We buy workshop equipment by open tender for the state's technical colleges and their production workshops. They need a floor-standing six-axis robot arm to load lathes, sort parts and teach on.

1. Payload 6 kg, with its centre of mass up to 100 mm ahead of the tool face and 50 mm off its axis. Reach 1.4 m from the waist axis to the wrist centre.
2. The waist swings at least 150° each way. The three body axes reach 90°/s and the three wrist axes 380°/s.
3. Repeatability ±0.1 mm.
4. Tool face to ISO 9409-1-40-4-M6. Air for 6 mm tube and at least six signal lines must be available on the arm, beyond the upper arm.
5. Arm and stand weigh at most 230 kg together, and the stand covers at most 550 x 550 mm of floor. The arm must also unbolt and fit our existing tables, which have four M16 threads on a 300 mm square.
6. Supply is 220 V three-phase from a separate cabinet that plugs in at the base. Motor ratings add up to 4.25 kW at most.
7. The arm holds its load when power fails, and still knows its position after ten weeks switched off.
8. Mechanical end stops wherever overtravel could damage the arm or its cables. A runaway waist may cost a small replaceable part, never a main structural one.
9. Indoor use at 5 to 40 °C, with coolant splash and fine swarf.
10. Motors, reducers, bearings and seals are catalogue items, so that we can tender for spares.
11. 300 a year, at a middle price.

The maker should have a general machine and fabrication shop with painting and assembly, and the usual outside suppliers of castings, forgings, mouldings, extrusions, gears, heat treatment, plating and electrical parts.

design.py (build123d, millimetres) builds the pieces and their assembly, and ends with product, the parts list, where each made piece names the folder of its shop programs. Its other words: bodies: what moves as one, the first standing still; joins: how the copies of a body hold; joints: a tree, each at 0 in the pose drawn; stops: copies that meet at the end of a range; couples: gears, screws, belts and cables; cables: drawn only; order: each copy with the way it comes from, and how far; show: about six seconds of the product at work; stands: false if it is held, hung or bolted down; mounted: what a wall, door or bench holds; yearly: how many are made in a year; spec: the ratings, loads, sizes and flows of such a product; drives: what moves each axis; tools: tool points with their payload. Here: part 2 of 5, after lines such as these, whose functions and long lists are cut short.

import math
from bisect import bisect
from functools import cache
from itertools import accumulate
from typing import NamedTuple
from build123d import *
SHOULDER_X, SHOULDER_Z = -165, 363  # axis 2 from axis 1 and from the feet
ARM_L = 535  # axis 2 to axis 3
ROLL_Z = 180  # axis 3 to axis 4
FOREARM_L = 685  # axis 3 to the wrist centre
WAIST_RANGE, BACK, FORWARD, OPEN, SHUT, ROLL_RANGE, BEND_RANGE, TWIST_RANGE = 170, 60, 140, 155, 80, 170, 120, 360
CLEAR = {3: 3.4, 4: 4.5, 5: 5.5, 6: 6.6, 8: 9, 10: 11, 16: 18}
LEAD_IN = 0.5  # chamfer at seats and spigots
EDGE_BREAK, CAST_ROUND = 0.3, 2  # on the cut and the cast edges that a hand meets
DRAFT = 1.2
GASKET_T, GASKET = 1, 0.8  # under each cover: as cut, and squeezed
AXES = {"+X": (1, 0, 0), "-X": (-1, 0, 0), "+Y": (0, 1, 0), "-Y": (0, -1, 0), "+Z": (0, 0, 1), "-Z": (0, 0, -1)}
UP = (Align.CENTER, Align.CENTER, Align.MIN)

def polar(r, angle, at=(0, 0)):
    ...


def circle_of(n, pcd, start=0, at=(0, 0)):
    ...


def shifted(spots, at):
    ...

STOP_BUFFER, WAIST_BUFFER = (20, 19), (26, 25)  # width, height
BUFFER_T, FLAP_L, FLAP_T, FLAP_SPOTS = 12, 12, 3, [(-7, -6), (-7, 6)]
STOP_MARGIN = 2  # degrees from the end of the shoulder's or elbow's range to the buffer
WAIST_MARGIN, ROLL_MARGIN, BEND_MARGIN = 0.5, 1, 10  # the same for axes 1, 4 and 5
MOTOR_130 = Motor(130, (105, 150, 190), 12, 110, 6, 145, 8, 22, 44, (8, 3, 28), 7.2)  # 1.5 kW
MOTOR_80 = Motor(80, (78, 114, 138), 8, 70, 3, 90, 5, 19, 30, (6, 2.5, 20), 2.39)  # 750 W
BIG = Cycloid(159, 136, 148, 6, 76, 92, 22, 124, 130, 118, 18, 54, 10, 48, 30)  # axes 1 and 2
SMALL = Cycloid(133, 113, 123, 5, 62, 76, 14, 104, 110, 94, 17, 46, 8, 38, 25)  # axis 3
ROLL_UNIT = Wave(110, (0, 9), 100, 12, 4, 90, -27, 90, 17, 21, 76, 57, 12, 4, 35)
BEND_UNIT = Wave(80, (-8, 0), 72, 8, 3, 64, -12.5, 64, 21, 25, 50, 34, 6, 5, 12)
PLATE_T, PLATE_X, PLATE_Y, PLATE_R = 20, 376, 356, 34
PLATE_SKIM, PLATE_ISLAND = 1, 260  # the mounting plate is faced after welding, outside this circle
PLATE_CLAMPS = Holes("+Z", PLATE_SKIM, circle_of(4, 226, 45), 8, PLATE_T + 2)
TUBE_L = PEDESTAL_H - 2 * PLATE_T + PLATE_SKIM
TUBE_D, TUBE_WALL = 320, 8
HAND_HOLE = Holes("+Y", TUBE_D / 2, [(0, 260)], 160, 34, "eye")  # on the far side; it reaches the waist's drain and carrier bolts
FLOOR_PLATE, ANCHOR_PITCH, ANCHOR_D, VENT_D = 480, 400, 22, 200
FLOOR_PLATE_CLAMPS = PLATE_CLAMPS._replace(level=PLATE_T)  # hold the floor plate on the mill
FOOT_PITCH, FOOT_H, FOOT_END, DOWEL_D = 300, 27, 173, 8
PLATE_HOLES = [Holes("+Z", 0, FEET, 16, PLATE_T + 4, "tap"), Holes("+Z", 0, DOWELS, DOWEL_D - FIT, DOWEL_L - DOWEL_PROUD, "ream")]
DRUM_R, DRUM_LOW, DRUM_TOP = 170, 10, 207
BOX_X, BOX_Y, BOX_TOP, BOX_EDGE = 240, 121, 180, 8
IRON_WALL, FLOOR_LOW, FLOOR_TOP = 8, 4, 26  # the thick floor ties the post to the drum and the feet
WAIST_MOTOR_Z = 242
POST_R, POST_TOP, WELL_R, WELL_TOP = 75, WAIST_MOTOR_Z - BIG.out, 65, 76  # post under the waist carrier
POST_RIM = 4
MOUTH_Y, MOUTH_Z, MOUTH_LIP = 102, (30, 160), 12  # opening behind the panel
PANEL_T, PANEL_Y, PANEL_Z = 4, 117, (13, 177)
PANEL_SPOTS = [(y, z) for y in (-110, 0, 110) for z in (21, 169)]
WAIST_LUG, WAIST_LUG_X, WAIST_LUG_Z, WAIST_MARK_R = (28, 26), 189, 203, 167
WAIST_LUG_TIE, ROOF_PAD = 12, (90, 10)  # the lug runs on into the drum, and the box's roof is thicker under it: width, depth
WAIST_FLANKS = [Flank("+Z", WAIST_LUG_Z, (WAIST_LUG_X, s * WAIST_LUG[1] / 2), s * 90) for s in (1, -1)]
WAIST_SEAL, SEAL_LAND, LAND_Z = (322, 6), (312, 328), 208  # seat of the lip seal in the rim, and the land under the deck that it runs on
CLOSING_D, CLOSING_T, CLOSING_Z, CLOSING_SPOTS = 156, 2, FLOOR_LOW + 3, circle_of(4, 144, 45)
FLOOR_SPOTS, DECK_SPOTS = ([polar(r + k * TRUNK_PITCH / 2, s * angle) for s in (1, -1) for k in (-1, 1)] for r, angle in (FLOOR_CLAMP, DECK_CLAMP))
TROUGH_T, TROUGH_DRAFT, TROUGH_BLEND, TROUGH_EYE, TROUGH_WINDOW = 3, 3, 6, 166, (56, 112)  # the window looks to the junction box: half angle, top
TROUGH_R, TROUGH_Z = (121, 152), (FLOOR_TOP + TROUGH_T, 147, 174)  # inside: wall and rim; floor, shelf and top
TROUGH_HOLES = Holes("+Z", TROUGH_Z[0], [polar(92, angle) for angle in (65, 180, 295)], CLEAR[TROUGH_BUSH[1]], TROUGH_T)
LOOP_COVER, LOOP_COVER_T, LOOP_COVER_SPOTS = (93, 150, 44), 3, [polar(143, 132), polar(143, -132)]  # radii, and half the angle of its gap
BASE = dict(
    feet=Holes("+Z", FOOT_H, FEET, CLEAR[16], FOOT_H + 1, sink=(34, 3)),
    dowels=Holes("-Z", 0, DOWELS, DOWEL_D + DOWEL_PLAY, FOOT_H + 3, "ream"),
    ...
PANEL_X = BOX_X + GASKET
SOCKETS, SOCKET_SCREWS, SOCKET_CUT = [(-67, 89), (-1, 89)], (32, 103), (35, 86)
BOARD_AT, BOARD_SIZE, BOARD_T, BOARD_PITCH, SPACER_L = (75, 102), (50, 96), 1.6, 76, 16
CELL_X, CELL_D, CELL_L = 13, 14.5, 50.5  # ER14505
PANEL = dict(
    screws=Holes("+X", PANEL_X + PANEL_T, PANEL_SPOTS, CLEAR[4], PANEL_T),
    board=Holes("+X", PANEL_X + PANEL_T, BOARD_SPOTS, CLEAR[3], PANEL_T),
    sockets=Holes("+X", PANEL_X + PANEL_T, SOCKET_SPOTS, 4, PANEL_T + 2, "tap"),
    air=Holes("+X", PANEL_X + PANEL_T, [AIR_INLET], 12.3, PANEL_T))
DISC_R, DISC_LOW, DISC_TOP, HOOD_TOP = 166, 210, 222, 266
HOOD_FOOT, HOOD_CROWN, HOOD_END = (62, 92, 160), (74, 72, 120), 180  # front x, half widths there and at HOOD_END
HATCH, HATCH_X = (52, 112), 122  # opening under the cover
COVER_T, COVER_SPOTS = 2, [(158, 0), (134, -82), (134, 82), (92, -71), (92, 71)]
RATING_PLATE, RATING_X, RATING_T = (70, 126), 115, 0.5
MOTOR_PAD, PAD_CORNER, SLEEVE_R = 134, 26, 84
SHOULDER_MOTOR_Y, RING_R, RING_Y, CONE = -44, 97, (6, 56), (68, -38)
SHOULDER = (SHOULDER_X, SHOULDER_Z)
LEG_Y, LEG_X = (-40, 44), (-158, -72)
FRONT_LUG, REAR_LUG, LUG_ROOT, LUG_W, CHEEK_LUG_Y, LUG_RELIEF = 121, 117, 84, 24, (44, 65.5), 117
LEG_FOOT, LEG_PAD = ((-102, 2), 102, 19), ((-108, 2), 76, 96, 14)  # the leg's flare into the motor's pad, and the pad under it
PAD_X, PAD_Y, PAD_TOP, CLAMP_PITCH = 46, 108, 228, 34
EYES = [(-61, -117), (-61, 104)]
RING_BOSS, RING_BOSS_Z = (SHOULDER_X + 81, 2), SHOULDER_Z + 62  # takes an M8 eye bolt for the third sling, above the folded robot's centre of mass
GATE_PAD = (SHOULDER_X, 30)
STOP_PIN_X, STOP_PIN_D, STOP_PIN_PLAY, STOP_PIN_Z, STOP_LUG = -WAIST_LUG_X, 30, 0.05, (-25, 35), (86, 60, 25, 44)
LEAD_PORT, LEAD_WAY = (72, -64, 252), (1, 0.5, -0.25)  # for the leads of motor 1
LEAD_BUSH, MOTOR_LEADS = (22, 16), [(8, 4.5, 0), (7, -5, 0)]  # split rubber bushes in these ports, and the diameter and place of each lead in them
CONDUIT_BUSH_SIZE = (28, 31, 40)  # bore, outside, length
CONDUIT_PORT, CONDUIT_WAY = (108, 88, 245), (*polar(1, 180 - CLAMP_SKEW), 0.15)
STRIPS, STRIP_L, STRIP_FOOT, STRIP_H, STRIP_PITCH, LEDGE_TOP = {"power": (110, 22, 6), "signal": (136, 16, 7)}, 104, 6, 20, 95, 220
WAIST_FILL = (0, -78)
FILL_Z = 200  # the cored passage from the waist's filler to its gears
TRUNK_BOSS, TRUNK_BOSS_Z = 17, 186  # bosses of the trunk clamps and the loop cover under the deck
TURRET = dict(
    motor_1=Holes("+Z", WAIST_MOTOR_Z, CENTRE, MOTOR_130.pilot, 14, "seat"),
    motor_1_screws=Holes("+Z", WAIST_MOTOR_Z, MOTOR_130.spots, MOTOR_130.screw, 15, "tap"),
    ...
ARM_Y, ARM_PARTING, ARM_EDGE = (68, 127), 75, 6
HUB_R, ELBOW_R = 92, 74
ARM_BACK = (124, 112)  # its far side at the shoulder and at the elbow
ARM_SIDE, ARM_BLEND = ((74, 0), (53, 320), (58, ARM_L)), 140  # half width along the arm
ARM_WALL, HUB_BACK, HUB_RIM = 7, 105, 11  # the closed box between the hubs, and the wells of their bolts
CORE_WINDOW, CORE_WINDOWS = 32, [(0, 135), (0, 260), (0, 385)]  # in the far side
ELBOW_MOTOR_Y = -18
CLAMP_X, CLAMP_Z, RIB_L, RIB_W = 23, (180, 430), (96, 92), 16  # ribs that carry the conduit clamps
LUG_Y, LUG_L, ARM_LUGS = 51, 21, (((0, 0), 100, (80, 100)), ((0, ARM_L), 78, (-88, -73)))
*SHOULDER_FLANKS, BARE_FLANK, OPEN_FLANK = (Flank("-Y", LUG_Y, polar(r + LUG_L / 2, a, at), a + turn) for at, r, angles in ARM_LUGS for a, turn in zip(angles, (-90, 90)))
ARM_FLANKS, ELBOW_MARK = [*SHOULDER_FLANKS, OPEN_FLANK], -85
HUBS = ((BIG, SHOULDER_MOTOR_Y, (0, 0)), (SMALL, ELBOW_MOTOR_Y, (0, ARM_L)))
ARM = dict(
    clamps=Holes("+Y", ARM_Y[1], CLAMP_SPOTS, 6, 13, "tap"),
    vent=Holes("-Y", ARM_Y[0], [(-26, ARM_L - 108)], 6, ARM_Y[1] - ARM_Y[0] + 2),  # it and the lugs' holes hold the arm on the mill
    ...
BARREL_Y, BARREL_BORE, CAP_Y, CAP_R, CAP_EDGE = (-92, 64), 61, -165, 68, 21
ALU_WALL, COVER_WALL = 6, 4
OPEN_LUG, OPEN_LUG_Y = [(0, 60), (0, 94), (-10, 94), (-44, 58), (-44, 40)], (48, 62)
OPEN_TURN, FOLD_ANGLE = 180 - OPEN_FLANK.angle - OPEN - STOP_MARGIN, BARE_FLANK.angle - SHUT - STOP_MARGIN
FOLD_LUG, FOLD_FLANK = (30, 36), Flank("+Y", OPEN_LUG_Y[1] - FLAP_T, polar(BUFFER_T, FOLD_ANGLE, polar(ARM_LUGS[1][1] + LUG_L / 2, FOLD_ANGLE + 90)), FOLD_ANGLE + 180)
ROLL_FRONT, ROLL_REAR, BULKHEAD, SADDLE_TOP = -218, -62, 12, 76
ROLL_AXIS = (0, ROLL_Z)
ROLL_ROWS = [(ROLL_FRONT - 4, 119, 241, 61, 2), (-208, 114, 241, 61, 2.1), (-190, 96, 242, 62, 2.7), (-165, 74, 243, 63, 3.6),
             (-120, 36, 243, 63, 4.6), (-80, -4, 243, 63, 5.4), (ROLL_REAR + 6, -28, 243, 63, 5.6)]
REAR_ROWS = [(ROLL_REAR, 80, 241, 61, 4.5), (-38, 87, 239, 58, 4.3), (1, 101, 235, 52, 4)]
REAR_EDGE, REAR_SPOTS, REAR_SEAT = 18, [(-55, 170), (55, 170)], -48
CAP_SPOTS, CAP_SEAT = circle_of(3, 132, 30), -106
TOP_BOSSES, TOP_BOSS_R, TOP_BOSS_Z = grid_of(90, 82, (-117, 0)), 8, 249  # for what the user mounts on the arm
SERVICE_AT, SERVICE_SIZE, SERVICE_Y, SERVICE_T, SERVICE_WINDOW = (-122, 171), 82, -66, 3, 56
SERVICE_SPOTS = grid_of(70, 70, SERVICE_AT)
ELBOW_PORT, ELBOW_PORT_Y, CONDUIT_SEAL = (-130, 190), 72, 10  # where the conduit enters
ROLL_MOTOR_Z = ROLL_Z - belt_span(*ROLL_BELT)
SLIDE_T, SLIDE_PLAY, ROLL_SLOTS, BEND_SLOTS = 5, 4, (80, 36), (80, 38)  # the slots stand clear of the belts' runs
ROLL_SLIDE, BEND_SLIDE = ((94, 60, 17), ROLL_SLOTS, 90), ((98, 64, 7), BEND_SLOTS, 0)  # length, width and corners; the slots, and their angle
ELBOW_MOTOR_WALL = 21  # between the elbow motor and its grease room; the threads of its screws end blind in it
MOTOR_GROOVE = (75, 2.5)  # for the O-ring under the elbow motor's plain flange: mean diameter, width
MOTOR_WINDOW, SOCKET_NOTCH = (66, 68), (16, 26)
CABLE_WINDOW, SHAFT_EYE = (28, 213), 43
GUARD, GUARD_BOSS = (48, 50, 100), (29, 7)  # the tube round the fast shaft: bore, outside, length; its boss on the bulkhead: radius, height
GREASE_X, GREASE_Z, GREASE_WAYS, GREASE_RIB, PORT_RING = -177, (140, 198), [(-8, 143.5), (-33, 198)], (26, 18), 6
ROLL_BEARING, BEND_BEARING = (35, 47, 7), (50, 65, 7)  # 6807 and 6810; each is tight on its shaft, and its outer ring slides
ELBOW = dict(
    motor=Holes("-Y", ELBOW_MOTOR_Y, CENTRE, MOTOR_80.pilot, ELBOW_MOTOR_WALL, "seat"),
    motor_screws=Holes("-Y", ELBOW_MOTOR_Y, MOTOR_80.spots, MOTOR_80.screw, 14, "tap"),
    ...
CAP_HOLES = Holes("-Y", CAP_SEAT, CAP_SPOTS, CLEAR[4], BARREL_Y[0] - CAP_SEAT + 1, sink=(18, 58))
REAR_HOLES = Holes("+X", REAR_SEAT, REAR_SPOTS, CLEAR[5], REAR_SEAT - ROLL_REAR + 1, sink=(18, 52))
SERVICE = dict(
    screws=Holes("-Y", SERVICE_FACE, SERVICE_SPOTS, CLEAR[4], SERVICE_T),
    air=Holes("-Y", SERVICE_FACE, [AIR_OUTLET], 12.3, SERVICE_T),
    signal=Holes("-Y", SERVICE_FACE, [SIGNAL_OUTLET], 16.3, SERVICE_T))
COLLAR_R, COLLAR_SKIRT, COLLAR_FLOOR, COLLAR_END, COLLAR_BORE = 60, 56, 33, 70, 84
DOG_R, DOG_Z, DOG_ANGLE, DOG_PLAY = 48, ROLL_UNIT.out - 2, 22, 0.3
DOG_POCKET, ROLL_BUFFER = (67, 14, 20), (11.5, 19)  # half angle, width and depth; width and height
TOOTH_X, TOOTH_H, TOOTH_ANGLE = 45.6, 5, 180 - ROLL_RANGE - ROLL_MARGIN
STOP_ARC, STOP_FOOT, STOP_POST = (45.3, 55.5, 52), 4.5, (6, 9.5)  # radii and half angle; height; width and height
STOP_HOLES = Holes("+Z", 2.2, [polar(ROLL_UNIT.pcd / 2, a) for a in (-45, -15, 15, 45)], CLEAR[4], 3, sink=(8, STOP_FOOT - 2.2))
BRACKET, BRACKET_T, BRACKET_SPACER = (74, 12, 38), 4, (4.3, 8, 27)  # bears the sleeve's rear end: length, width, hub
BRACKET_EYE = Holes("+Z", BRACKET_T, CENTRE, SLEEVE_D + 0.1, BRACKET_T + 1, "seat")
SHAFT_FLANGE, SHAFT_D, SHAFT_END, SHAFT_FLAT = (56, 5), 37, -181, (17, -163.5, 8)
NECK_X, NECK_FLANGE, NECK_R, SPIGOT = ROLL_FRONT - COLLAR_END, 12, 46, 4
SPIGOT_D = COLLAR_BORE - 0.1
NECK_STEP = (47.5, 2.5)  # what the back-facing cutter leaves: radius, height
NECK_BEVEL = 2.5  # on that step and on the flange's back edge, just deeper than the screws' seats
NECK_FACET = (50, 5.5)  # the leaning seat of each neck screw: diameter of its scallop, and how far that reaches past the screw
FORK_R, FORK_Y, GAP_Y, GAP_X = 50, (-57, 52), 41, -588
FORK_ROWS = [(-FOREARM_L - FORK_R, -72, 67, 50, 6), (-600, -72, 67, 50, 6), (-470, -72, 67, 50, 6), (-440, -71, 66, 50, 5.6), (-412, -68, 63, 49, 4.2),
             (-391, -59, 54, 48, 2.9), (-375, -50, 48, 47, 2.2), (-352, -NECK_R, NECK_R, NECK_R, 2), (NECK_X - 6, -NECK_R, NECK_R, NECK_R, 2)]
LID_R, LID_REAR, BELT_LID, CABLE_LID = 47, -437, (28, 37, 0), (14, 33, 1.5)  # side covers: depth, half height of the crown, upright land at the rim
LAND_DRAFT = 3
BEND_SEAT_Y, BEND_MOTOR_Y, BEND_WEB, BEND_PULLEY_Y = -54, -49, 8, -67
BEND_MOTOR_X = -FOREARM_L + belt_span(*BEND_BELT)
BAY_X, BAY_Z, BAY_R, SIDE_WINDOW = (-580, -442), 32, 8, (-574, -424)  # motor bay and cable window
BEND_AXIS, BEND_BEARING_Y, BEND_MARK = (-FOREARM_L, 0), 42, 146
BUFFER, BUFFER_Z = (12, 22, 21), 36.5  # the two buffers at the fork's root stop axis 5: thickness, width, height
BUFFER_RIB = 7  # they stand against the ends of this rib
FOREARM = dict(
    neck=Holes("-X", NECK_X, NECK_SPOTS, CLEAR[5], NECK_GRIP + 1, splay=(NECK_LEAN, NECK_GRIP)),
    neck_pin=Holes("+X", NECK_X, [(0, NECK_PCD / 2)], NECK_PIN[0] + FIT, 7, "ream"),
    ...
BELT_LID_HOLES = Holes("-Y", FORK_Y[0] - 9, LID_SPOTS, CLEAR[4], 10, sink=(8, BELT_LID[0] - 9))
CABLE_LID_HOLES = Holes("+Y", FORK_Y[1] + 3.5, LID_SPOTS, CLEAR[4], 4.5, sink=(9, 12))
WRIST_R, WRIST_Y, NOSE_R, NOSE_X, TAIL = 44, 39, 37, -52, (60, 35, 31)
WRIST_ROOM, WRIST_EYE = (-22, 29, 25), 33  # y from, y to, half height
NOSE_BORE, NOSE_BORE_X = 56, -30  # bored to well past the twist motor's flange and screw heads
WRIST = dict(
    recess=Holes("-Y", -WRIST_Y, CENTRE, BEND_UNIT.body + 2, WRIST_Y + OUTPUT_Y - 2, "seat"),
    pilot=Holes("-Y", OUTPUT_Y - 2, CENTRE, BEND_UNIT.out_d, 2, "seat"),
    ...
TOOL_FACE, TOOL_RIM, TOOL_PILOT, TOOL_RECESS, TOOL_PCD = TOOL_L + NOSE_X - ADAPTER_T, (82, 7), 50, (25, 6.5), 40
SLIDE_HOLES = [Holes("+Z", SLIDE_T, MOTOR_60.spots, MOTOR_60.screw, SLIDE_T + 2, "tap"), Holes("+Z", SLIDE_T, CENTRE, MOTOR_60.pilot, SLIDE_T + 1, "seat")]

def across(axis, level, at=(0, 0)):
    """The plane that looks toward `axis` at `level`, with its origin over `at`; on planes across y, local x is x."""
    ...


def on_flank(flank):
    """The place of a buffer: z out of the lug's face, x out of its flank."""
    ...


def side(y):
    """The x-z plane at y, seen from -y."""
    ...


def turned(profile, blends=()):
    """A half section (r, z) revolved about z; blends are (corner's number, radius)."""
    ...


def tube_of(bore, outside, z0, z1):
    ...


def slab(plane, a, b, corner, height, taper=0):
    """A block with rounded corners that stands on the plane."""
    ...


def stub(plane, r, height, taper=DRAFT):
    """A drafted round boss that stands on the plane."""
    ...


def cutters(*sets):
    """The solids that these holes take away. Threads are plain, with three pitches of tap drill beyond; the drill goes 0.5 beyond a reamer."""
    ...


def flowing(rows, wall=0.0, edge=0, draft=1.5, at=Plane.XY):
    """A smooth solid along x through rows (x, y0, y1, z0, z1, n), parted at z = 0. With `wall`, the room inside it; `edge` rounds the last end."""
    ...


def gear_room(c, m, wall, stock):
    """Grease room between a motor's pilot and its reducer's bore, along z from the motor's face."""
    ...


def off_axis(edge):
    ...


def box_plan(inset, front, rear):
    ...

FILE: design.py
def base_outside(stock=0):
    with BuildPart() as box:
        with BuildSketch(Plane.XY.offset(DRUM_LOW)):
            add(box_plan(0, 100, BOX_X + 20))
        extrude(amount=BOX_TOP - DRUM_LOW, taper=DRAFT)
        fillet(box.edges().group_by(Axis.Z)[-1].filter_by(lambda e: abs(e.center().Y) > 1), BOX_EDGE)
        split(bisect_by=Plane((BOX_X + stock, 0, DRUM_LOW), z_dir=(1, 0, math.tan(math.radians(DRAFT)) * bool(stock)), x_dir=(0, 1, 0)).offset(stock), keep=Keep.BOTTOM)
    with BuildSketch() as feet:
        for turn in range(0, 360, 90):
            Polygon((148, 72), (157, 110), (FOOT_END, 118), (FOOT_END, FOOT_END), (118, FOOT_END), (110, 157), (72, 148), (100, 100), align=None, rotation=turn)
        fillet(feet.vertices().filter_by(lambda v: min(abs(v.X), abs(v.Y)) > 105), 14)
    with BuildPart() as base:
        add(Rot(0, 0, 180) * stub(Plane.XY.offset(DRUM_LOW), DRUM_R, DRUM_TOP + stock - DRUM_LOW))
        add(box.part)
        fillet(base.edges().filter_by(lambda e: DRUM_LOW + 1 < e.center().Z < BOX_TOP + 1 and e.center().X > 0 and off_axis(e) < DRUM_R), 12)
        for foot in feet.sketch.faces():
            extrude(Pos(0, 0, DRUM_LOW) * foot, amount=FOOT_H + 2 - DRUM_LOW, dir=(0, 0, 1), taper=3)
            extrude(Pos(0, 0, DRUM_LOW) * foot, amount=DRUM_LOW + stock, dir=(0, 0, -1), taper=3)
        fillet(base.edges().filter_by(lambda e: DRUM_LOW + 0.5 < e.center().Z < FOOT_H + 2.1 and off_axis(e) < DRUM_R + 0.5), 3)
        add(slab(across("-Z", WAIST_LUG_Z, (WAIST_LUG_X - WAIST_LUG_TIE / 2, 0)), WAIST_LUG[0] + WAIST_LUG_TIE, WAIST_LUG[1], 2, WAIST_LUG_Z + 1 - BOX_TOP, -DRAFT))
        add(stub(across("-Z", DRUM_LOW), DRUM_R - IRON_WALL, DRUM_LOW - FLOOR_LOW, 45))
    return base.part


def base_room(stock=0):
    """Ring-shaped room for the harness loops, and the junction box."""
    lean, top, inner = math.tan(math.radians(DRAFT)), DRUM_TOP + stock + 1, DRUM_R - IRON_WALL
    post = POST_TOP + POST_RIM + stock
    with BuildPart() as room:
        add(turned([(0, post), (POST_R - 2, post), (POST_R, FLOOR_TOP), (inner, FLOOR_TOP), (inner - lean * (top - FLOOR_TOP), top), (0, top)], [(2, 6), (3, 6)]))
        box = extrude(Pos(0, 0, FLOOR_TOP + 1) * box_plan(IRON_WALL + 2, 100, BOX_X - MOUTH_LIP), amount=BOX_TOP - IRON_WALL - FLOOR_TOP - 1, dir=(0, 0, 1), mode=Mode.PRIVATE)
        pad = slab(across("-Z", BOX_TOP - IRON_WALL, (WAIST_LUG_X, 0)), BOX_X, ROOF_PAD[0], 12, ROOF_PAD[1], 45)
        add(box.fillet(5, [e for e in box.edges() if abs(e.center().Y) > 1 and abs((e % 0.5).Z) < 0.1]) - pad)
        add(slab(across("+X", BOX_X - MOUTH_LIP, (0, sum(MOUTH_Z) / 2)), 2 * MOUTH_Y, MOUTH_Z[1] - MOUTH_Z[0], 12, MOUTH_LIP + 2 * stock + 1))
    return room.part


def base_well():
    """Well under the post, for the carrier's bolts."""
    return turned([(0, FLOOR_LOW - 1), (WELL_R, FLOOR_LOW - 1), (WELL_R - 2.5, WELL_TOP), (0, WELL_TOP)], [(2, 5)])


def make_base():
    with BuildPart() as base:
        add(base_outside())
        add([base_room(), base_well()], mode=Mode.SUBTRACT)
        add(cutters(*BASE.values(), *(flank.screws for flank in WAIST_FLANKS)), mode=Mode.SUBTRACT)
    return base.part


def hood_block(inset, z0, z1):
    """The hood's sloping flanks and front, between two heights."""
    with BuildPart() as block:
        for z in (z0, z1):
            t = (z - DISC_TOP) / (HOOD_TOP - DISC_TOP)
            x, near, far = (a + t * (b - a) for a, b in zip(HOOD_FOOT, HOOD_CROWN))
            with BuildSketch(Plane.XY.offset(z)) as plan:
                Polygon((x + inset, inset - near), (HOOD_END, 1.4 * inset - far), (HOOD_END, far - 1.4 * inset), (x + inset, near - inset), align=None)
                fillet(plan.vertices().group_by(Axis.X)[0], 8)
        loft(ruled=True)
    return block.part


def turret_deck(stock=0):
    with BuildPart() as deck:
        add(stub(Plane.XY.offset(DISC_LOW), DISC_R, DISC_TOP - DISC_LOW))
        fillet(deck.edges().group_by(Axis.Z)[-1], 4)
        add(hood_block(0, DISC_TOP - 6, HOOD_TOP + stock) & stub(Plane.XY.offset(DISC_LOW), DISC_R, 80))
        add(slab(Plane.XY.offset(DISC_TOP - 1), MOTOR_PAD, MOTOR_PAD, PAD_CORNER, WAIST_MOTOR_Z + stock + 1 - DISC_TOP, 3))
        add(stub(across("-Z", DISC_LOW), SLEEVE_R, DISC_LOW + stock - WAIST_MOTOR_Z + BIG.seat))
        for y in (-PAD_Y, PAD_Y):
            add(slab(across("+Z", DISC_TOP - 1, (PAD_X, y)), 22, CLAMP_PITCH + 22, 10, PAD_TOP + stock + 1 - DISC_TOP, 5))
        for at in EYES:
            add(stub(across("+Z", DISC_TOP - 1, at), 17, PAD_TOP + stock + 1 - DISC_TOP, 5))
        add(slab(across("+Z", DISC_LOW, (STOP_PIN_X + (STOP_LUG[0] - STOP_LUG[1]) / 2, 0)), *STOP_LUG, 3))  # lug of the stop pin
        top = deck.faces().filter_by(Plane.XY).filter_by_position(Axis.Z, DISC_TOP - 0.1, DISC_TOP + 0.1)[0]
        fillet([edge for pad in top.inner_wires() for edge in pad.edges()], 3)
        fillet(deck.edges().filter_by(lambda e: abs(e.center().Z - DISC_LOW) < 0.01 and abs(off_axis(e) - SLEEVE_R) < 0.1), 4)
        add([stub(across("-Z", DISC_LOW, WAIST_FILL), 13, DISC_LOW - FILL_Z + 13, 3), *trunk_bosses()])
        at, a, b, height = LEG_PAD
        add(slab(across("-Z", DISC_LOW, at), a, b, 16, height, 20))
        inner, outer = (d / 2 for d in SEAL_LAND)
        add(turned([(inner, DISC_LOW), (inner + 0.5, LAND_Z), *[(inner + 1, LAND_Z - stock), (outer - 1, LAND_Z - stock)] * bool(stock), (outer - 0.5, LAND_Z), (outer, DISC_LOW)]))
    return deck.part


def trunk_bosses():
    return [slab(Plane((*at, DISC_TOP - 1), (*at, 0), AXES["-Z"]), TRUNK_BOSS, TRUNK_BOSS, 4, DISC_TOP - 1 - TRUNK_BOSS_Z, DRAFT) for at in DECK_SPOTS + LOOP_COVER_SPOTS]


def turret_trim():
    """The raised shield and the pad of the zero mark on the back of the hood."""
    with BuildPart() as trim:
        add(slab(across("+X", DISC_R - 14, (8, 243)), 64, 28, 7, 20))
        add(slab(across("+X", DISC_R - 14, (0, 218)), 14, 9, 4, 20))
        add(tube_of(2 * DISC_R - 8, 2 * DISC_R + 4, DISC_LOW, HOOD_TOP), mode=Mode.INTERSECT)
    return trim.part


def turret_cheek(stock=0):
    shoulder = across("+Y", 0, SHOULDER).location
    with BuildPart() as cheek:
        add(shoulder * turned([(0, CONE[1]), (CONE[0], CONE[1]), (RING_R, RING_Y[0]), (RING_R, RING_Y[1]), (0, RING_Y[1])], [(2, 25), (3, CAST_ROUND)]))
        add(slab(across("+Y", SHOULDER_MOTOR_Y - stock, SHOULDER), MOTOR_PAD + 2, MOTOR_PAD + 2, 14, 50 + stock))
        with BuildSketch(side(LEG_Y[1])):
            Polygon((LEG_X[0], DISC_TOP - 4), (LEG_X[1], DISC_TOP - 4), (LEG_X[1] - 4, SHOULDER_Z - 40), (SHOULDER_X, SHOULDER_Z), polar(RING_R - 8, 215, SHOULDER), align=None)
        leg = extrude(amount=LEG_Y[1] - LEG_Y[0], mode=Mode.PRIVATE)
        add(leg.fillet(8, leg.edges().filter_by(lambda e: e.length > 90 and abs((e % 0.5).Z) > 0.7)))
        add(slab(across("+Z", RING_BOSS_Z - 45, RING_BOSS), 26, 30, 10, 47))
        add(stub(across("+Z", SHOULDER_Z + 70, TURRET["shoulder_fill"].spots[0]), 11, 19, 5))
        add(stub(across("+Z", SHOULDER_Z + RING_R - 4, GATE_PAD), 13, 4 + stock, 5))  # flat where the sprue is milled off
        at, width, height = LEG_FOOT
        add(slab(across("+Z", DISC_TOP - 1, at), width, width, 18, height, 30))
        relief = slab(Plane.XY, LUG_RELIEF, LUG_RELIEF, 3, 2 * SHOULDER_Z)
        for tip, flank, s, end in ((REAR_LUG, SHOULDER_FLANKS[0], 1, BACK), (FRONT_LUG, SHOULDER_FLANKS[1], -1, FORWARD)):
            lug = slab(across("+Z", CHEEK_LUG_Y[0], ((LUG_ROOT + tip) / 2, s * (BUFFER_T + LUG_W / 2))), tip - LUG_ROOT, LUG_W, 2, CHEEK_LUG_Y[1] - CHEEK_LUG_Y[0])
            add(shoulder * Rot(0, 0, s * (end + STOP_MARGIN - 90) - flank.angle) * lug - relief)
    return cheek.part


def turret_rooms(stock=0):
    """Grease rooms of axes 1 and 2, the hollow leg, and the hood with its hatch and conduit port."""
    with BuildPart() as hood:
        add(hood_block(IRON_WALL + 2, DISC_LOW - 1, HOOD_TOP - IRON_WALL) & tube_of(2 * SLEEVE_R + 2, SEAL_LAND[0] - 4, DISC_LOW - 2, HOOD_TOP))
        add(slab(across("-Z", LEDGE_TOP, (HATCH_X, 0)), 2 * HATCH[1], STRIP_L + 2, 8, 14), mode=Mode.SUBTRACT)
        add(trunk_bosses(), mode=Mode.SUBTRACT)
        add(slab(across("+Z", DISC_TOP, (HATCH_X, 0)), *HATCH, 10, HOOD_TOP + stock + 1 - DISC_TOP))
        add(stub(Plane(CONDUIT_PORT, z_dir=CONDUIT_WAY).offset(-20), CONDUIT_BUSH_SIZE[1] / 2, 62, 0))
        add(stub(Plane(LEAD_PORT, z_dir=LEAD_WAY).offset(-12), LEAD_BUSH[0] / 2, 44, 0))
    with BuildPart() as leg:
        with BuildSketch(side(LEG_Y[1] - 11)) as hollow:
            Polygon((LEG_X[0] + 24, DISC_LOW - LEG_PAD[3] - 1), (-94, DISC_LOW - LEG_PAD[3] - 1), (-88, SHOULDER_Z - 44), (SHOULDER_X, SHOULDER_Z - 60), (SHOULDER_X - 30, SHOULDER_Z - 78),
                    (LEG_X[0] + 20, DISC_LOW), align=None)
            with Locations(SHOULDER):
                Circle(RING_R - 12, mode=Mode.SUBTRACT)
        extrude(amount=LEG_Y[1] - LEG_Y[0] - 22)
    room = gear_room(BIG, MOTOR_130, 14, stock)
    passage = stub(across("-Y", 0, (WAIST_FILL[0], FILL_Z)), 6, 4 - WAIST_FILL[1], 0)
    return [across("-Z", WAIST_MOTOR_Z).location * room + passage, across("+Y", SHOULDER_MOTOR_Y, SHOULDER).location * room, hood.part, leg.part]


def make_turret():
    with BuildPart() as turret:
        add([turret_deck(), turret_cheek(), turret_trim()])
        add(turret_rooms(), mode=Mode.SUBTRACT)
        add(cutters(*TURRET.values()), mode=Mode.SUBTRACT)
    return turret.part

def arm_outline(inset=0):
    (x0, z0), middle, (x1, z1) = ((x - inset, z) for x, z in ARM_SIDE)
    with BuildSketch() as outline:
        with BuildLine():
            for s in (-1, 1):
                ThreePointArc((s * x0, z0), (s * middle[0], middle[1]), (s * x1, z1))
            Line((-x0, z0), (x0, z0))
            Line((-x1, z1), (x1, z1))
        make_face()
        for z, r, turn in ((0, HUB_R, -90), (ARM_L, ELBOW_R, 90)):
            with Locations(Location((0, z), turn)):
                Circle(r - inset)
        fillet(outline.vertices().filter_by(lambda v: abs(v.X) > 1), ARM_BLEND + inset)
    return outline.sketch


def arm_block(y0, y1, inset, taper):
    """The arm's outline from y0 to y1, with draft."""
    with BuildPart() as block:
        for y in (y0, y1):
            with BuildSketch(side(y)):
                add(arm_outline(inset + abs(y - y0) * math.tan(math.radians(taper))))
        loft(ruled=True)
    return block.part


def arm_back(inset=0):
    """The plane of the arm's far side."""
    return Plane((0, ARM_BACK[0] - inset, 0), x_dir=(1, 0, 0), z_dir=(0, ARM_L, ARM_BACK[0] - ARM_BACK[1]))


def arm_lug(at, r, angles, stock):
    """A stop lug with radial flanks, which widens from its face to the arm."""
    with BuildPart() as lug:
        for y in (LUG_Y - stock, ARM_Y[0] + 1):
            grown, half = (y - LUG_Y) * math.tan(math.radians(DRAFT)), (angles[1] - angles[0]) / 2
            apex = polar(-grown / math.sin(math.radians(half)), angles[0] + half)
            with BuildSketch(across("-Y", y, at)):
                Polygon(apex, *(polar(2 * r, a, apex) for a in angles), align=None)
                Circle(r + LUG_L + grown, mode=Mode.INTERSECT)
                Circle(r - grown, mode=Mode.SUBTRACT)
        loft(ruled=True)
    return lug.part


def arm_outside(stock=0):
    """A closed box with a hub at each end."""
    with BuildPart() as arm:
        add(arm_block(ARM_PARTING, ARM_Y[0], 0, 3))
        fillet(arm.edges().group_by(Axis.Y)[0], ARM_EDGE)
        add(arm_block(ARM_PARTING, ARM_BACK[0] + 4, 0, DRAFT))
        split(bisect_by=arm_back(), keep=Keep.BOTTOM)
        fillet(arm.faces().sort_by(Axis.Y)[-1].edges(), ARM_EDGE)
        for r, (_, _, at) in zip((HUB_R, ELBOW_R), HUBS):
            add(across("+Y", HUB_BACK, at).location * turned([(0, 0), (r - HUB_RIM - 1, 0), (r - HUB_RIM, 25), (0, 25)], [(1, 4)]), mode=Mode.SUBTRACT)
        fillet([edge for well in arm.faces().filter_by(arm_back())[0].inner_wires() for edge in well.edges()], CAST_ROUND)
        for z, length in zip(CLAMP_Z, RIB_L):
            rib = slab(across("+Y", ARM_BACK[1], (0, z)), length, RIB_W + 2, 3, ARM_Y[1] - ARM_BACK[1], DRAFT)
            add(rib.fillet(CAST_ROUND, rib.edges().group_by(Axis.Y)[-1]))
        add([arm_lug(*lug, stock) for lug in ARM_LUGS])
    return arm.part


def arm_room():
    """The hollow of the box, and the windows that its core rests in."""
    with BuildPart() as room:
        with BuildSketch(side(ARM_Y[0] + ARM_WALL)) as hollow:
            add(arm_outline(ARM_WALL + 1))
            Circle(HUB_R + 2, mode=Mode.SUBTRACT)
            with Locations((0, ARM_L)):
                Circle(ELBOW_R + 3, mode=Mode.SUBTRACT)
            fillet(hollow.vertices().filter_by(lambda v: min(abs(math.hypot(v.X, v.Y) - HUB_R - 2), abs(math.hypot(v.X, v.Y - ARM_L) - ELBOW_R - 3)) < 0.01), 7)
        extrude(amount=ARM_BACK[0] - ARM_Y[0], dir=(0, 1, 0))
        split(bisect_by=arm_back(ARM_WALL), keep=Keep.BOTTOM)
        fillet([edge for face in room.faces().filter_by(GeomType.PLANE) for edge in face.edges()], 4)
        add([stub(across("+Y", HUB_BACK - 10, at), CORE_WINDOW / 2, ARM_Y[1] + 10 - HUB_BACK, 0) for at in CORE_WINDOWS])
    return room.part


def arm_recesses(stock):
    """Cored recesses for the reducers."""
    return [stub(across("+Y", ARM_Y[0] - 1, at), c.od / 2 - 0.5, y + c.out - 3 - stock - ARM_Y[0], 3) for c, y, at in HUBS]


def make_upper_arm():
    with BuildPart() as arm:
        add(arm_outside())
        add(arm_room(), mode=Mode.SUBTRACT)
        add(cutters(*ARM.values(), *(flank.screws for flank in ARM_FLANKS)), mode=Mode.SUBTRACT)
    return arm.part


def upright(rows):
    """Rows of the elbow, which is parted at y = 0."""
    return [(x, low, high, -half, half, n) for x, low, high, half, n in rows]


def between(x0, x1):
    return Pos((x0 + x1) / 2, 0, 0) * Solid.make_box(x1 - x0, 800, 800, Plane((-(x1 - x0) / 2, -400, -400)))


def elbow_outside(stock=0):
    with BuildPart() as housing:
        add(flowing(upright(ROLL_ROWS), at=Plane.XZ) & between(ROLL_FRONT - stock, ROLL_REAR + stock) - Pos(0, 0, SADDLE_TOP + 2 - 400) * between(ROLL_REAR, 0))
        add([stub(across("-Y", 0), ELBOW_R, stock - BARREL_Y[0]), stub(across("+Y", 0), ELBOW_R, BARREL_Y[1] + stock)])
        for way in ("-Y", "+Y"):  # saddle under the rear cover
            add(slab(across(way, 0, (-48, SADDLE_TOP - 28)), 60, 56, 14, 52, 3))
        for at in TOP_BOSSES:
            add(stub(across("+Z", TOP_BOSS_Z - 30, at), TOP_BOSS_R + 0.5, 30 + stock))
        add(slab(across("-Y", -40, SERVICE_AT), SERVICE_SIZE + 4, SERVICE_SIZE + 4, 8, stock - SERVICE_Y - 40, 2))
        for at in ELBOW["plugs"].spots:
            add(stub(across("-Y", -46, at), 9.5, 16, 3))
        thick, long = FOLD_LUG
        add(on_flank(FOLD_FLANK) * slab(across("-Z", 0, (-thick / 2, (LUG_L - long) / 2)), thick, long, 2, FOLD_FLANK.level, -DRAFT))
        with BuildSketch(side(OPEN_LUG_Y[0])) as outline:
            Polygon(*shifted(OPEN_LUG, (-BUFFER_T, 0)), align=None)
            fillet(outline.vertices().sort_by(Axis.Y)[-2:], 2)
        add(Rot(0, OPEN_TURN, 0) * extrude(amount=OPEN_LUG_Y[1] - OPEN_LUG_Y[0], dir=(0, 1, 0), mode=Mode.PRIVATE))
        add(stub(across("+Y", 50, ELBOW_PORT), 25, ELBOW_PORT_Y + stock - 50, 3))
    return housing.part


def elbow_rooms(stock=0):
    """Rooms of the roll drive, the elbow motor and its gears, with the windows between them."""
    with BuildPart() as roll:
        add(flowing(upright(ROLL_ROWS), ALU_WALL, at=Plane.XZ) & between(ROLL_FRONT + 26, ROLL_REAR - BULKHEAD))
        split(bisect_by=Plane.XY.offset(22), keep=Keep.TOP)
        add(stub(across("+X", ROLL_FRONT - stock - 1, ROLL_AXIS), ROLL_UNIT.body / 2 - 2.5, 32 + stock, 0))
        for z, (y, _) in zip(GREASE_Z, GREASE_WAYS):
            add(slab(across("+Y", -70, (GREASE_X - 3.5, z)), *GREASE_RIB, 2, y + 78), mode=Mode.SUBTRACT)
        add(stub(across("+X", ROLL_FRONT, ROLL_AXIS), SHAFT_FLANGE[0] / 2 + 3.5, 60, 0))
        add(stub(across("-X", ROLL_REAR - BULKHEAD, ROLL_AXIS), *GUARD_BOSS, 0), mode=Mode.SUBTRACT)
        rear, through = ROLL_REAR - BULKHEAD - GUARD_BOSS[1] - 1, BULKHEAD + GUARD_BOSS[1] + 2 + stock
        add(stub(across("+X", rear, ROLL_AXIS), SHAFT_EYE / 2 - 2.5, through, 0))
        add(slab(across("+X", rear, (0, ROLL_MOTOR_Z)), MOTOR_WINDOW[0], MOTOR_WINDOW[0] - 1, 6, through))
        add(slab(across("+X", rear, (-MOTOR_WINDOW[0] / 2, ROLL_MOTOR_Z)), 2 * SOCKET_NOTCH[0] - 8, SOCKET_NOTCH[1], 5, through))
        add(slab(across("-Y", -40, SERVICE_AT), SERVICE_WINDOW, SERVICE_WINDOW + 4, 8, stock - SERVICE_Y - 39))
        add(stub(Plane((-36, -34.5, 30), z_dir=(-1, 0, 0.8)), 13, 64, 0))
        add(stub(across("-Y", ELBOW_MOTOR_Y - stock), BARREL_BORE, ELBOW_MOTOR_Y - BARREL_Y[0] + 1, 0))
        add(across("+Y", ELBOW_MOTOR_Y).location * gear_room(SMALL, MOTOR_80, ELBOW_MOTOR_WALL, stock))
    return roll.part


def make_elbow_housing():
    with BuildPart() as housing:
        add(elbow_outside())
        add(elbow_rooms(), mode=Mode.SUBTRACT)
        add(cutters(*ELBOW.values(), FOLD_FLANK.screws), mode=Mode.SUBTRACT)
        add(across("-Y", ELBOW_MOTOR_Y).location * o_groove(MOTOR_GROOVE[0], 0, MOTOR_GROOVE[1]), mode=Mode.SUBTRACT)
    return housing.part


def cap_casting(stock=0):
    rim, deep = ELBOW_R - 2, BARREL_Y[0] - CAP_Y
    face = across("-Y", BARREL_Y[0]).location
    outside = face * turned([(0, -stock), (rim + stock * (rim - CAP_R) / deep, -stock), (CAP_R, deep), (0, deep)], [(2, CAP_EDGE)])
    with BuildPart() as room:
        add(face * turned([(0, -4), (rim - COVER_WALL - 0.5, -4), (CAP_R - COVER_WALL, deep - COVER_WALL), (0, deep - COVER_WALL)], [(2, CAP_EDGE - COVER_WALL)]))
        add([stub(across("+Y", CAP_Y, at), 14.5, deep + 6) for at in CAP_SPOTS], mode=Mode.SUBTRACT)
    return outside, room.part


def cast_cover(casting, holes):
    outside, room = casting
    with BuildPart() as cover:
        add(outside)
        add([room, *cutters(holes)], mode=Mode.SUBTRACT)
    return cover.part


def make_elbow_cap():
    return cast_cover(cap_casting(), CAP_HOLES)


def rear_cover_casting(stock=0):
    first, *rest = upright(REAR_ROWS)
    rows = [(first[0] - 6, first[1] - 1.2, first[2] + 0.7, first[3] - 0.4, first[4] + 0.4, first[5]), first, *rest]
    with BuildPart() as room:
        add(flowing(rows, COVER_WALL, REAR_EDGE, 0, Plane.XZ))
        add([stub(across("-X", 12, at), 15, 84) for at in REAR_SPOTS], mode=Mode.SUBTRACT)
    return flowing(rows, edge=REAR_EDGE, draft=0, at=Plane.XZ) & between(ROLL_REAR - stock, 50), room.part


def make_rear_cover():
    return cast_cover(rear_cover_casting(), REAR_HOLES)


def fork_rows():
    return [(x, y0, y1, -half, half, n) for x, y0, y1, half, n in FORK_ROWS]


def fork_gap():
    """The slot for the wrist; it opens from the middle by the draft."""
    return [slab(across(way, 0, (GAP_X - 100, 0)), 200, 2 * GAP_Y, 10, 60, -DRAFT) for way in ("+Z", "-Z")]


def forearm_outside(stock=0):
    rows = fork_rows()
    with BuildPart() as forearm:
        add(flowing([(rows[0][0] - 10, *rows[0][1:]), *rows[1:]]))
        with BuildSketch(side(FORK_Y[1] + stock)):  # round fork ends, and flat sides for the covers
            with Locations(BEND_AXIS):
                Circle(FORK_R - 1)
            with BuildLine():
                Polyline((-FOREARM_L, FORK_R - 1), (-FOREARM_L + 30, FORK_R + 4), (0, FORK_R + 4), (0, -FORK_R - 4), (-FOREARM_L + 30, -FORK_R - 4), (-FOREARM_L, 1 - FORK_R), close=True)
            make_face()
        extrude(amount=FORK_Y[1] - FORK_Y[0] + 2 * stock, mode=Mode.INTERSECT)
        add(fork_gap(), mode=Mode.SUBTRACT)
        rim = forearm.edges(Select.LAST).filter_by(lambda e: min(math.hypot(min(v.X + FOREARM_L, 0), v.Z) for v in e.vertices()) > FORK_R - 2)
        fillet(rim.filter_by_position(Axis.Y, -GAP_Y - 2, GAP_Y + 2), CAST_ROUND)
        add([slab(across(way, 0, (GAP_X, 0)), 2 * BUFFER_RIB, BUFFER[1] + 4, 3, BUFFER_Z - BUFFER[2] / 2, DRAFT) for way in ("+Z", "-Z")])
        r, spigot, foot = COLLAR_R + stock, SPIGOT_D / 2 + stock, -NECK_FLANGE - NECK_STEP[1]
        back = [(r, -NECK_FLANGE - stock)] if stock else [(NECK_STEP[0], -NECK_FLANGE), (r - NECK_BEVEL, -NECK_FLANGE), (r, NECK_BEVEL - NECK_FLANGE)]
        add(across("+X", NECK_X).location * turned([(0, foot - NECK_BEVEL), (NECK_STEP[0] - NECK_BEVEL, foot - NECK_BEVEL), (NECK_STEP[0], foot), *back,
                                                    (r, stock), (spigot, stock), (spigot, SPIGOT + stock - LEAD_IN),
                                                    (spigot - LEAD_IN, SPIGOT + stock), (0, SPIGOT + stock)]))
    return forearm.part


def forearm_room(stock=0):
    """Hollow neck and motor bay, with the windows in both sides."""
    rows = fork_rows()
    with BuildPart() as room:
        add(flowing([*rows[1:-1], (NECK_X + 30, *rows[-1][1:])], ALU_WALL + 1))
        with BuildSketch(side(FORK_Y[1] - 9)):
            with Locations(((GAP_X + 7 + NECK_X + SPIGOT + stock + 1) / 2, 0)):
                Rectangle(NECK_X + SPIGOT + stock + 1 - GAP_X - 7, 200)
        extrude(amount=FORK_Y[1] - 9 - BEND_MOTOR_Y - BEND_WEB, mode=Mode.INTERSECT)
        add(slab(across("+Y", 20, (sum(SIDE_WINDOW) / 2, 0)), SIDE_WINDOW[1] - SIDE_WINDOW[0], 2 * BAY_Z + 2, 14, FORK_Y[1] + stock - 19))
        deep = stock - FORK_Y[0] - 19
        add(slab(across("-Y", -20, (BEND_MOTOR_X, 0)), MOTOR_WINDOW[1], MOTOR_WINDOW[0] - 3, 6, deep))
        add(slab(across("-Y", -20, (BEND_MOTOR_X + MOTOR_WINDOW[0] / 2, 0)), 2 * SOCKET_NOTCH[0] - 8, SOCKET_NOTCH[1], 5, deep))
        for way, d in (("-Y", BEND_UNIT.body), ("+Y", BEND_BEARING[1])):
            add(stub(across(way, 0, BEND_AXIS), d / 2 - 2.5, stock - FORK_Y[0] + 1, 0))
    return room.part


def make_forearm():
    with BuildPart() as forearm:
        add(forearm_outside())
        add(forearm_room(), mode=Mode.SUBTRACT)
        add(slab(across("-Y", BEND_MOTOR_Y, (sum(BAY_X) / 2, 0)), BAY_X[1] - BAY_X[0], 2 * BAY_Z + 2, BAY_R, 20), mode=Mode.SUBTRACT)  # bay of the motor slide
        add(cutters(*FOREARM.values()), mode=Mode.SUBTRACT)
        scallop, reach = NECK_FACET
        add([seat * Pos(scallop / 2 - reach, 0, 0) * tube_of(0, scallop, 0, 4) for seat in FOREARM["neck"].places()], mode=Mode.SUBTRACT)
    return forearm.part


def lid_casting(holes, level, size, stock=0):
    """A dished side cover with round ends that stands on the fork's side."""
    deep, crown, land = size
    slope, length = (LID_R - crown) / (deep - land), LID_REAR + FOREARM_L
    face = across(holes.up, level, (LID_REAR - length / 2, 0))

    def dish(inset, z0, z1, edge):
        with BuildPart() as part:
            with BuildSketch(face.offset(z0)):
                SlotCenterToCenter(length, 2 * (LID_R - inset - slope * (z0 - land)))
            extrude(amount=z1 - z0, taper=math.degrees(math.atan(slope)))
            fillet(part.faces().sort_by(Axis(face.origin, face.z_dir))[-1].edges(), edge)
            if land:  # a shallow flank would end in a feather edge
                with BuildSketch(face.offset(z0)):
                    SlotCenterToCenter(length, 2 * (LID_R - inset - z0 * math.tan(math.radians(LAND_DRAFT))))
                extrude(amount=z1 - z0 + 1, taper=LAND_DRAFT, mode=Mode.INTERSECT)
        return part.part

    with BuildPart() as room:
        add(dish(COVER_WALL * math.hypot(1, slope) - 0.5, -stock - 1, deep - COVER_WALL, 3))
        add([stub(across(holes.up, level, at).offset(-4), holes.sink[0] / 2 + 2.5, deep + 4, -2) for at in holes.spots], mode=Mode.SUBTRACT)
    return dish(0, -stock, deep, 6), room.part


def make_belt_cover():
    return cast_cover(lid_casting(BELT_LID_HOLES, FORK_Y[0], BELT_LID), BELT_LID_HOLES)


def make_cable_cover():
    return cast_cover(lid_casting(CABLE_LID_HOLES, FORK_Y[1], CABLE_LID), CABLE_LID_HOLES)


def wrist_outside(stock=0):
    with BuildPart() as wrist:
        add(stub(across("+Y", -WRIST_Y - stock), WRIST_R, 2 * (WRIST_Y + stock), 0))
        add(stub(across("-X", 0), NOSE_R, stock - NOSE_X, 0))
        for way in ("+Z", "-Z"):
            tail = slab(across(way, 0, (TAIL[0] / 2, 0)), TAIL[0], 2 * TAIL[1], 12, TAIL[2], DRAFT)
            add(tail.fillet(10, tail.edges().filter_by(lambda e: abs(e.center().Z) > TAIL[2] - 1)))
        fillet(wrist.edges().filter_by(GeomType.BSPLINE).filter_by(lambda e: e.center().X < 0), 1.5)
        fillet(wrist.edges().filter_by(lambda e: (p := e @ 0.5).X > 5 and abs(math.hypot(p.X, p.Z) - WRIST_R) < 0.01 and abs(p.Y) < WRIST_Y - 1), 3)
    return wrist.part


def wrist_room(stock=0):
    """Room for the twist motor."""
    y0, y1, half = WRIST_ROOM
    with BuildPart() as room:
        add(slab(across("+X", NOSE_BORE_X, ((y0 + y1) / 2, 0)), y1 - y0, 2 * half, 8, TAIL[0] - NOSE_BORE_X - ALU_WALL))
        add(stub(across("-X", NOSE_BORE_X), NOSE_BORE / 2 - 2, NOSE_BORE_X + stock + 1 - NOSE_X, 0))
        add(stub(across("+Y", 0), WRIST_EYE / 2 - 2.5, WRIST_Y + stock + 1, 0))
    return room.part


def make_wrist_body():
    with BuildPart() as wrist:
        add(wrist_outside())
        add(wrist_room(), mode=Mode.SUBTRACT)
        add(cutters(*WRIST.values()), mode=Mode.SUBTRACT)
    return wrist.part


# ================================================================ pedestal and sheet pieces
def floor_outline():
    with BuildSketch() as outline:
        RectangleRounded(FLOOR_PLATE, FLOOR_PLATE, PLATE_R)
        Circle(VENT_D / 2, mode=Mode.SUBTRACT)
        with GridLocations(ANCHOR_PITCH, ANCHOR_PITCH, 2, 2):
            Circle(ANCHOR_D / 2, mode=Mode.SUBTRACT)
    return outline.sketch


def make_floor_plate():
    with BuildPart() as plate:
        extrude(floor_outline(), amount=PLATE_T)
        chamfer(plate.edges().group_by(Axis.Z)[-1].filter_by(lambda e: off_axis(e) > TUBE_D / 2), EDGE_BREAK)
        add(cutters(FLOOR_PLATE_CLAMPS), mode=Mode.SUBTRACT)
    return plate.part


def make_pedestal_tube():
    with BuildPart() as tube:
        with BuildSketch():
            Circle(TUBE_D / 2)
            Circle(TUBE_D / 2 - TUBE_WALL, mode=Mode.SUBTRACT)
        extrude(amount=TUBE_L)
        add(cutters(HAND_HOLE), mode=Mode.SUBTRACT)
    return tube.part


def mounting_outline():
    with BuildSketch() as outline:
        RectangleRounded(PLATE_X, PLATE_Y, PLATE_R)
        Circle(VENT_D / 2, mode=Mode.SUBTRACT)  # lays the base's closing plate open to the hand hole
    return outline.sketch


def make_mounting_plate():
    with BuildPart() as plate:
        extrude(Pos(0, 0, PLATE_SKIM) * mounting_outline(), amount=-PLATE_T)
        add(tube_of(PLATE_ISLAND, 2 * PLATE_X, 0, PLATE_SKIM), mode=Mode.SUBTRACT)
        chamfer(plate.edges().filter_by(Plane.XY).filter_by(lambda e: off_axis(e) > TUBE_D / 2), EDGE_BREAK)
        add(cutters(*PLATE_HOLES, PLATE_CLAMPS), mode=Mode.SUBTRACT)
    return plate.part


def closing_outline():
    with BuildSketch() as outline:
        Circle(CLOSING_D / 2)
        with Locations(*CLOSING_SPOTS):
            Circle(CLEAR[4] / 2, mode=Mode.SUBTRACT)
    return outline.sketch


def make_closing_plate():
    with BuildPart() as plate:
        extrude(closing_outline(), amount=CLOSING_T)
    return plate.part


def panel_outline():
    with BuildSketch() as outline:
        with Locations((0, sum(PANEL_Z) / 2)):
            RectangleRounded(2 * PANEL_Y, PANEL_Z[1] - PANEL_Z[0], 6)
        with Locations(*SOCKETS):  # cut-outs for size 16B housings
            RectangleRounded(*SOCKET_CUT, 2, mode=Mode.SUBTRACT)
        for holes in (PANEL["screws"], PANEL["board"], PANEL["air"]):
            with Locations(*holes.spots):
                Circle(holes.d / 2, mode=Mode.SUBTRACT)
    return outline.sketch


def make_connector_panel():
    with BuildPart() as panel:
        extrude(across("+X", PANEL_X) * panel_outline(), amount=PANEL_T, dir=(1, 0, 0))
        add(cutters(PANEL["sockets"]), mode=Mode.SUBTRACT)
    return panel.part


def cover_outline():
    x, near, far = HOOD_CROWN
    with BuildSketch() as outline:
        Polygon((x + 1, 1 - near), (HOOD_END, 1 - far), (HOOD_END, far - 1), (x + 1, near - 1), align=None)
        Circle(DISC_R - 2, mode=Mode.INTERSECT)
        fillet(outline.vertices().filter_by(lambda v: abs(v.Y) > 1), 8)
        with Locations(*COVER_SPOTS):
            Circle(CLEAR[4] / 2, mode=Mode.SUBTRACT)
    return outline.sketch


def make_turret_cover():
    with BuildPart() as cover:
        extrude(cover_outline(), amount=COVER_T, dir=(0, 0, 1))
    return cover.part


def make_rating_plate():
    return slab(Plane.XY, *RATING_PLATE, 3, RATING_T)


def service_outline():
    with BuildSketch() as outline:
        with Locations(SERVICE_AT):
            RectangleRounded(SERVICE_SIZE, SERVICE_SIZE, 6)
        for holes in SERVICE.values():
            with Locations(*holes.spots):
                Circle(holes.d / 2, mode=Mode.SUBTRACT)
    return outline.sketch


def make_service_plate():
    with BuildPart() as plate:
        extrude(side(SERVICE_Y - GASKET) * service_outline(), amount=SERVICE_T, dir=(0, -1, 0))
    return plate.part


def slide_outline(size, slots, slot_angle):
    with BuildSketch() as outline:
        RectangleRounded(*size)
        with GridLocations(*slots, 2, 2):
            SlotCenterToCenter(SLIDE_PLAY, CLEAR[4], rotation=slot_angle, mode=Mode.SUBTRACT)
    return outline.sketch


def motor_slide(size):
    """Carries a 60 mm motor; its slots lie along the belt."""
    with BuildPart() as slide:
        extrude(slide_outline(*size), amount=SLIDE_T)
        add(cutters(*SLIDE_HOLES), mode=Mode.SUBTRACT)
    return slide.part


def make_roll_slide():
    return motor_slide(ROLL_SLIDE)


def make_bend_slide():
    return motor_slide(BEND_SLIDE)


def bracket_outline():
    length, width, hub = BRACKET
    with BuildSketch() as outline:
        SlotOverall(length, width)
        Circle(hub / 2)
        fillet(outline.vertices().filter_by(lambda v: abs(v.X) < hub / 2), 6)
        with Locations(*shifted(ELBOW["bracket"].spots, (0, -ROLL_Z))):
            Circle(CLEAR[4] / 2, mode=Mode.SUBTRACT)
    return outline.sketch


def make_sleeve_bracket():
    with BuildPart() as bracket:
        extrude(bracket_outline(), amount=BRACKET_T)
        add(cutters(BRACKET_EYE), mode=Mode.SUBTRACT)
    return bracket.part


def sector(inner, outer, start, end):
    """The part of a ring between two angles."""
    with BuildSketch() as outline:
        with BuildLine():
            for r in (inner, outer):
                ThreePointArc(*(polar(r, angle) for angle in (start, (start + end) / 2, end)))
            for angle in (start, end):
                Line(polar(inner, angle), polar(outer, angle))
        make_face()
    return outline.sketch


def stop_outline():
    inner, outer, half = STOP_ARC
    return sector(inner, outer, -half, half)


def make_roll_stop():
    width, height = STOP_POST
    with BuildPart() as block:
        extrude(stop_outline(), amount=height)
        Box(4 * STOP_ARC[1], width, height, align=UP, mode=Mode.INTERSECT)
        extrude(stop_outline(), amount=STOP_FOOT)
        add(cutters(STOP_HOLES), mode=Mode.SUBTRACT)
    return block.part


def dog_outline():
    half = DOG_POCKET[1] / 2 - DOG_PLAY
    return sector(DOG_R - half, DOG_R + half, -DOG_ANGLE, DOG_ANGLE)


def tooth_flank(s, beside=0):
    """The ends of a line along a flank of the dog's tooth, which lies flat on the post at the stop."""
    return [polar(beside - STOP_POST[0] / 2, s * (TOOTH_ANGLE + 90), polar(r, s * TOOTH_ANGLE)) for r in (DOG_R + 16, DOG_R - 16)]


def make_roll_dog():
    with BuildPart() as dog:
        extrude(dog_outline(), amount=DOG_POCKET[2])
        with BuildSketch(Plane.XY.offset(DOG_POCKET[2])):
            Polygon(*tooth_flank(1), *tooth_flank(-1)[::-1], align=None)
            add(dog_outline(), mode=Mode.INTERSECT)
            split(bisect_by=Plane.YZ.offset(TOOTH_X))
        extrude(amount=TOOTH_H)
    return dog.part

def loop_cover_outline():
    inner, outer, gap = LOOP_COVER
    with BuildSketch() as outline:
        add(sector(inner, outer, gap, 360 - gap))
        with Locations(*DECK_SPOTS, *LOOP_COVER_SPOTS):
            Circle(CLEAR[6] / 2, mode=Mode.SUBTRACT)
    return outline.sketch


def make_loop_cover():
    with BuildPart() as cover:
        extrude(loop_cover_outline(), amount=LOOP_COVER_T)
    return cover.part


def trough_form(t=0, top=TROUGH_Z[2]):
    """The inside of the loop trough; with its thickness t, the outside."""
    (wall, rim), (floor, shelf, _), lean = TROUGH_R, TROUGH_Z, math.tan(math.radians(TROUGH_DRAFT))
    return turned([(0, floor - t), (wall + t, floor - t), (wall + t + lean * (shelf - floor), shelf - t), (rim + t, shelf - t), (rim + t + lean * (top - shelf + t), top), (0, top)],
                  [(1, TROUGH_BLEND + t), (2, TROUGH_BLEND - t), (3, TROUGH_BLEND + t)])


def make_loop_trough():
    half, top = TROUGH_WINDOW
    with BuildPart() as trough:
        add(trough_form(TROUGH_T))
        add([trough_form(), *cutters(TROUGH_HOLES)], mode=Mode.SUBTRACT)
        with BuildSketch():
            Circle(TROUGH_EYE / 2)
            add(sector(POST_R, TROUGH_R[1], -half, half))
        extrude(amount=top, mode=Mode.SUBTRACT)
    return trough.part


def make_battery_board():
    with BuildPart() as board:
        with BuildSketch():
            Rectangle(*BOARD_SIZE)
            with GridLocations(1, BOARD_PITCH, 1, 2):
                Circle(1.6, mode=Mode.SUBTRACT)
            with Locations(*[(x + 6 * s, 23.25 * s) for x in (-CELL_X, CELL_X) for s in (-1, 1)]):  # pegs of the cell holders
                Circle(1.3, mode=Mode.SUBTRACT)
        extrude(amount=BOARD_T)
    return board.part


# ================================================================ gaskets and buffers
def gasket(outline):
    with BuildPart() as sheet:
        extrude(outline, amount=GASKET_T, dir=(0, 0, 1))
    return sheet.part


def frame_outline(at, size, window, corner, spots):
    """A frame between a plate's edge and its window, with the holes of its screws."""
    with BuildSketch() as outline:
        with Locations(at):
            RectangleRounded(*size, 6)
            RectangleRounded(*window, corner, mode=Mode.SUBTRACT)
        with Locations(*spots):
            Circle(CLEAR[4] / 2, mode=Mode.SUBTRACT)
    return outline.sketch


def rim_outline(outside, inside, holes, ear):
    """A band under a cast cover's rim, with an ear round each screw."""
    with BuildSketch() as outline:
        add(outside)
        add(inside, mode=Mode.SUBTRACT)
        with Locations(*holes.spots):
            Circle(ear)
            Circle(holes.d / 2, mode=Mode.SUBTRACT)
        add(outside, mode=Mode.INTERSECT)
    return outline.sketch


def rear_rim(inset):
    """The rear cover's rim, as arcs."""
    _, low, high, half, n = REAR_ROWS[0]
    a, b = half - inset, (high - low) / 2 - inset
    points = [(a * u / (size := (abs(u) ** n + abs(v) ** n) ** (1 / n)), (low + high) / 2 + b * v / size) for u, v in circle_of(32, 2, 11.25)]
    with BuildSketch() as rim:
        with BuildLine():
            for k in range(0, 32, 2):
                ThreePointArc(points[k - 2], points[k - 1], points[k])
        make_face()
    return rim.sketch


def lid_rim(inset):
    with BuildSketch() as rim:
        with Locations(((LID_REAR - FOREARM_L) / 2, 0)):
            SlotCenterToCenter(LID_REAR + FOREARM_L, 2 * (LID_R - inset))
    return rim.sketch


def make_panel_gasket():
    return gasket(frame_outline((0, sum(PANEL_Z) / 2), (2 * PANEL_Y, PANEL_Z[1] - PANEL_Z[0]), (2 * MOUTH_Y, MOUTH_Z[1] - MOUTH_Z[0]), 12, PANEL_SPOTS))


def make_service_gasket():
    return gasket(frame_outline(SERVICE_AT, (SERVICE_SIZE, SERVICE_SIZE), (SERVICE_WINDOW, SERVICE_WINDOW + 4), 8, SERVICE_SPOTS))


def make_hood_gasket():
    with BuildSketch() as outline:
        add(cover_outline())
        with Locations((HATCH_X, 0)):
            RectangleRounded(*HATCH, 10, mode=Mode.SUBTRACT)
    return gasket(outline.sketch)


def make_cap_gasket():
    with BuildSketch() as outline:
        Circle(ELBOW_R - 2)
        Circle(BARREL_BORE - 1, mode=Mode.SUBTRACT)
        with Locations(*CAP_SPOTS):
            Circle(CAP_HOLES.d / 2, mode=Mode.SUBTRACT)
    return gasket(outline.sketch)


def make_rear_gasket():
    return gasket(rim_outline(rear_rim(0), rear_rim(COVER_WALL), REAR_HOLES, 8))


def make_side_gasket():
    return gasket(rim_outline(lid_rim(0), lid_rim(COVER_WALL + 1), BELT_LID_HOLES, 6.5))


def buffer(width, height):
    with BuildPart() as rubber:
        with BuildSketch(across("-Z", FLAP_T, (BUFFER_T / 2, 0))):
            RectangleRounded(BUFFER_T, width, 2)
        extrude(amount=height, taper=DRAFT)
        with BuildSketch(across("-Z", FLAP_T, ((BUFFER_T - FLAP_L) / 2, 0))):
            RectangleRounded(BUFFER_T + FLAP_L, width, 2)
        extrude(amount=FLAP_T, taper=DRAFT)
        with Locations(*FLAP_SPOTS):
            Hole(CLEAR[3] / 2)
    return rubber.part


def make_stop_buffer():
    return buffer(*STOP_BUFFER)


def make_waist_buffer():
    return buffer(*WAIST_BUFFER)


def make_roll_buffer():
    """Its flat end is glued to the dog and its head is a tight fit in the pocket; between them it has room to swell."""
    (half, pocket, _), (width, height) = DOG_POCKET, ROLL_BUFFER
    with BuildPart() as rubber:
        with BuildSketch():
            add(sector(DOG_R - width / 2, DOG_R + width / 2, DOG_ANGLE - half, 0))
            with Locations((DOG_R, 0)):
                Circle(pocket / 2 + 0.15)
        extrude(amount=height / 2, both=True)
    return rubber.part


def fork_root():
    """The seat of a bend buffer, with z into the wall."""
    return Pos(GAP_X, 0, 0) * Rot(0, DRAFT, 0) * across("+X", 0, (0, BUFFER_Z)).location


def make_bend_buffer():
    """The rim of the tool flange meets its slanted face."""
    rim = fork_root().inverse() * Pos(-FOREARM_L, 0, 0) * Rot(0, BEND_RANGE + BEND_MARGIN, 0) * Pos(0, 0, TOOL_RIM[0] / 2)
    with BuildPart() as rubber:
        with BuildSketch():
            RectangleRounded(*BUFFER[1:], 2)
        extrude(amount=-BUFFER[0])
        split(bisect_by=Plane(rim))
    return rubber.part
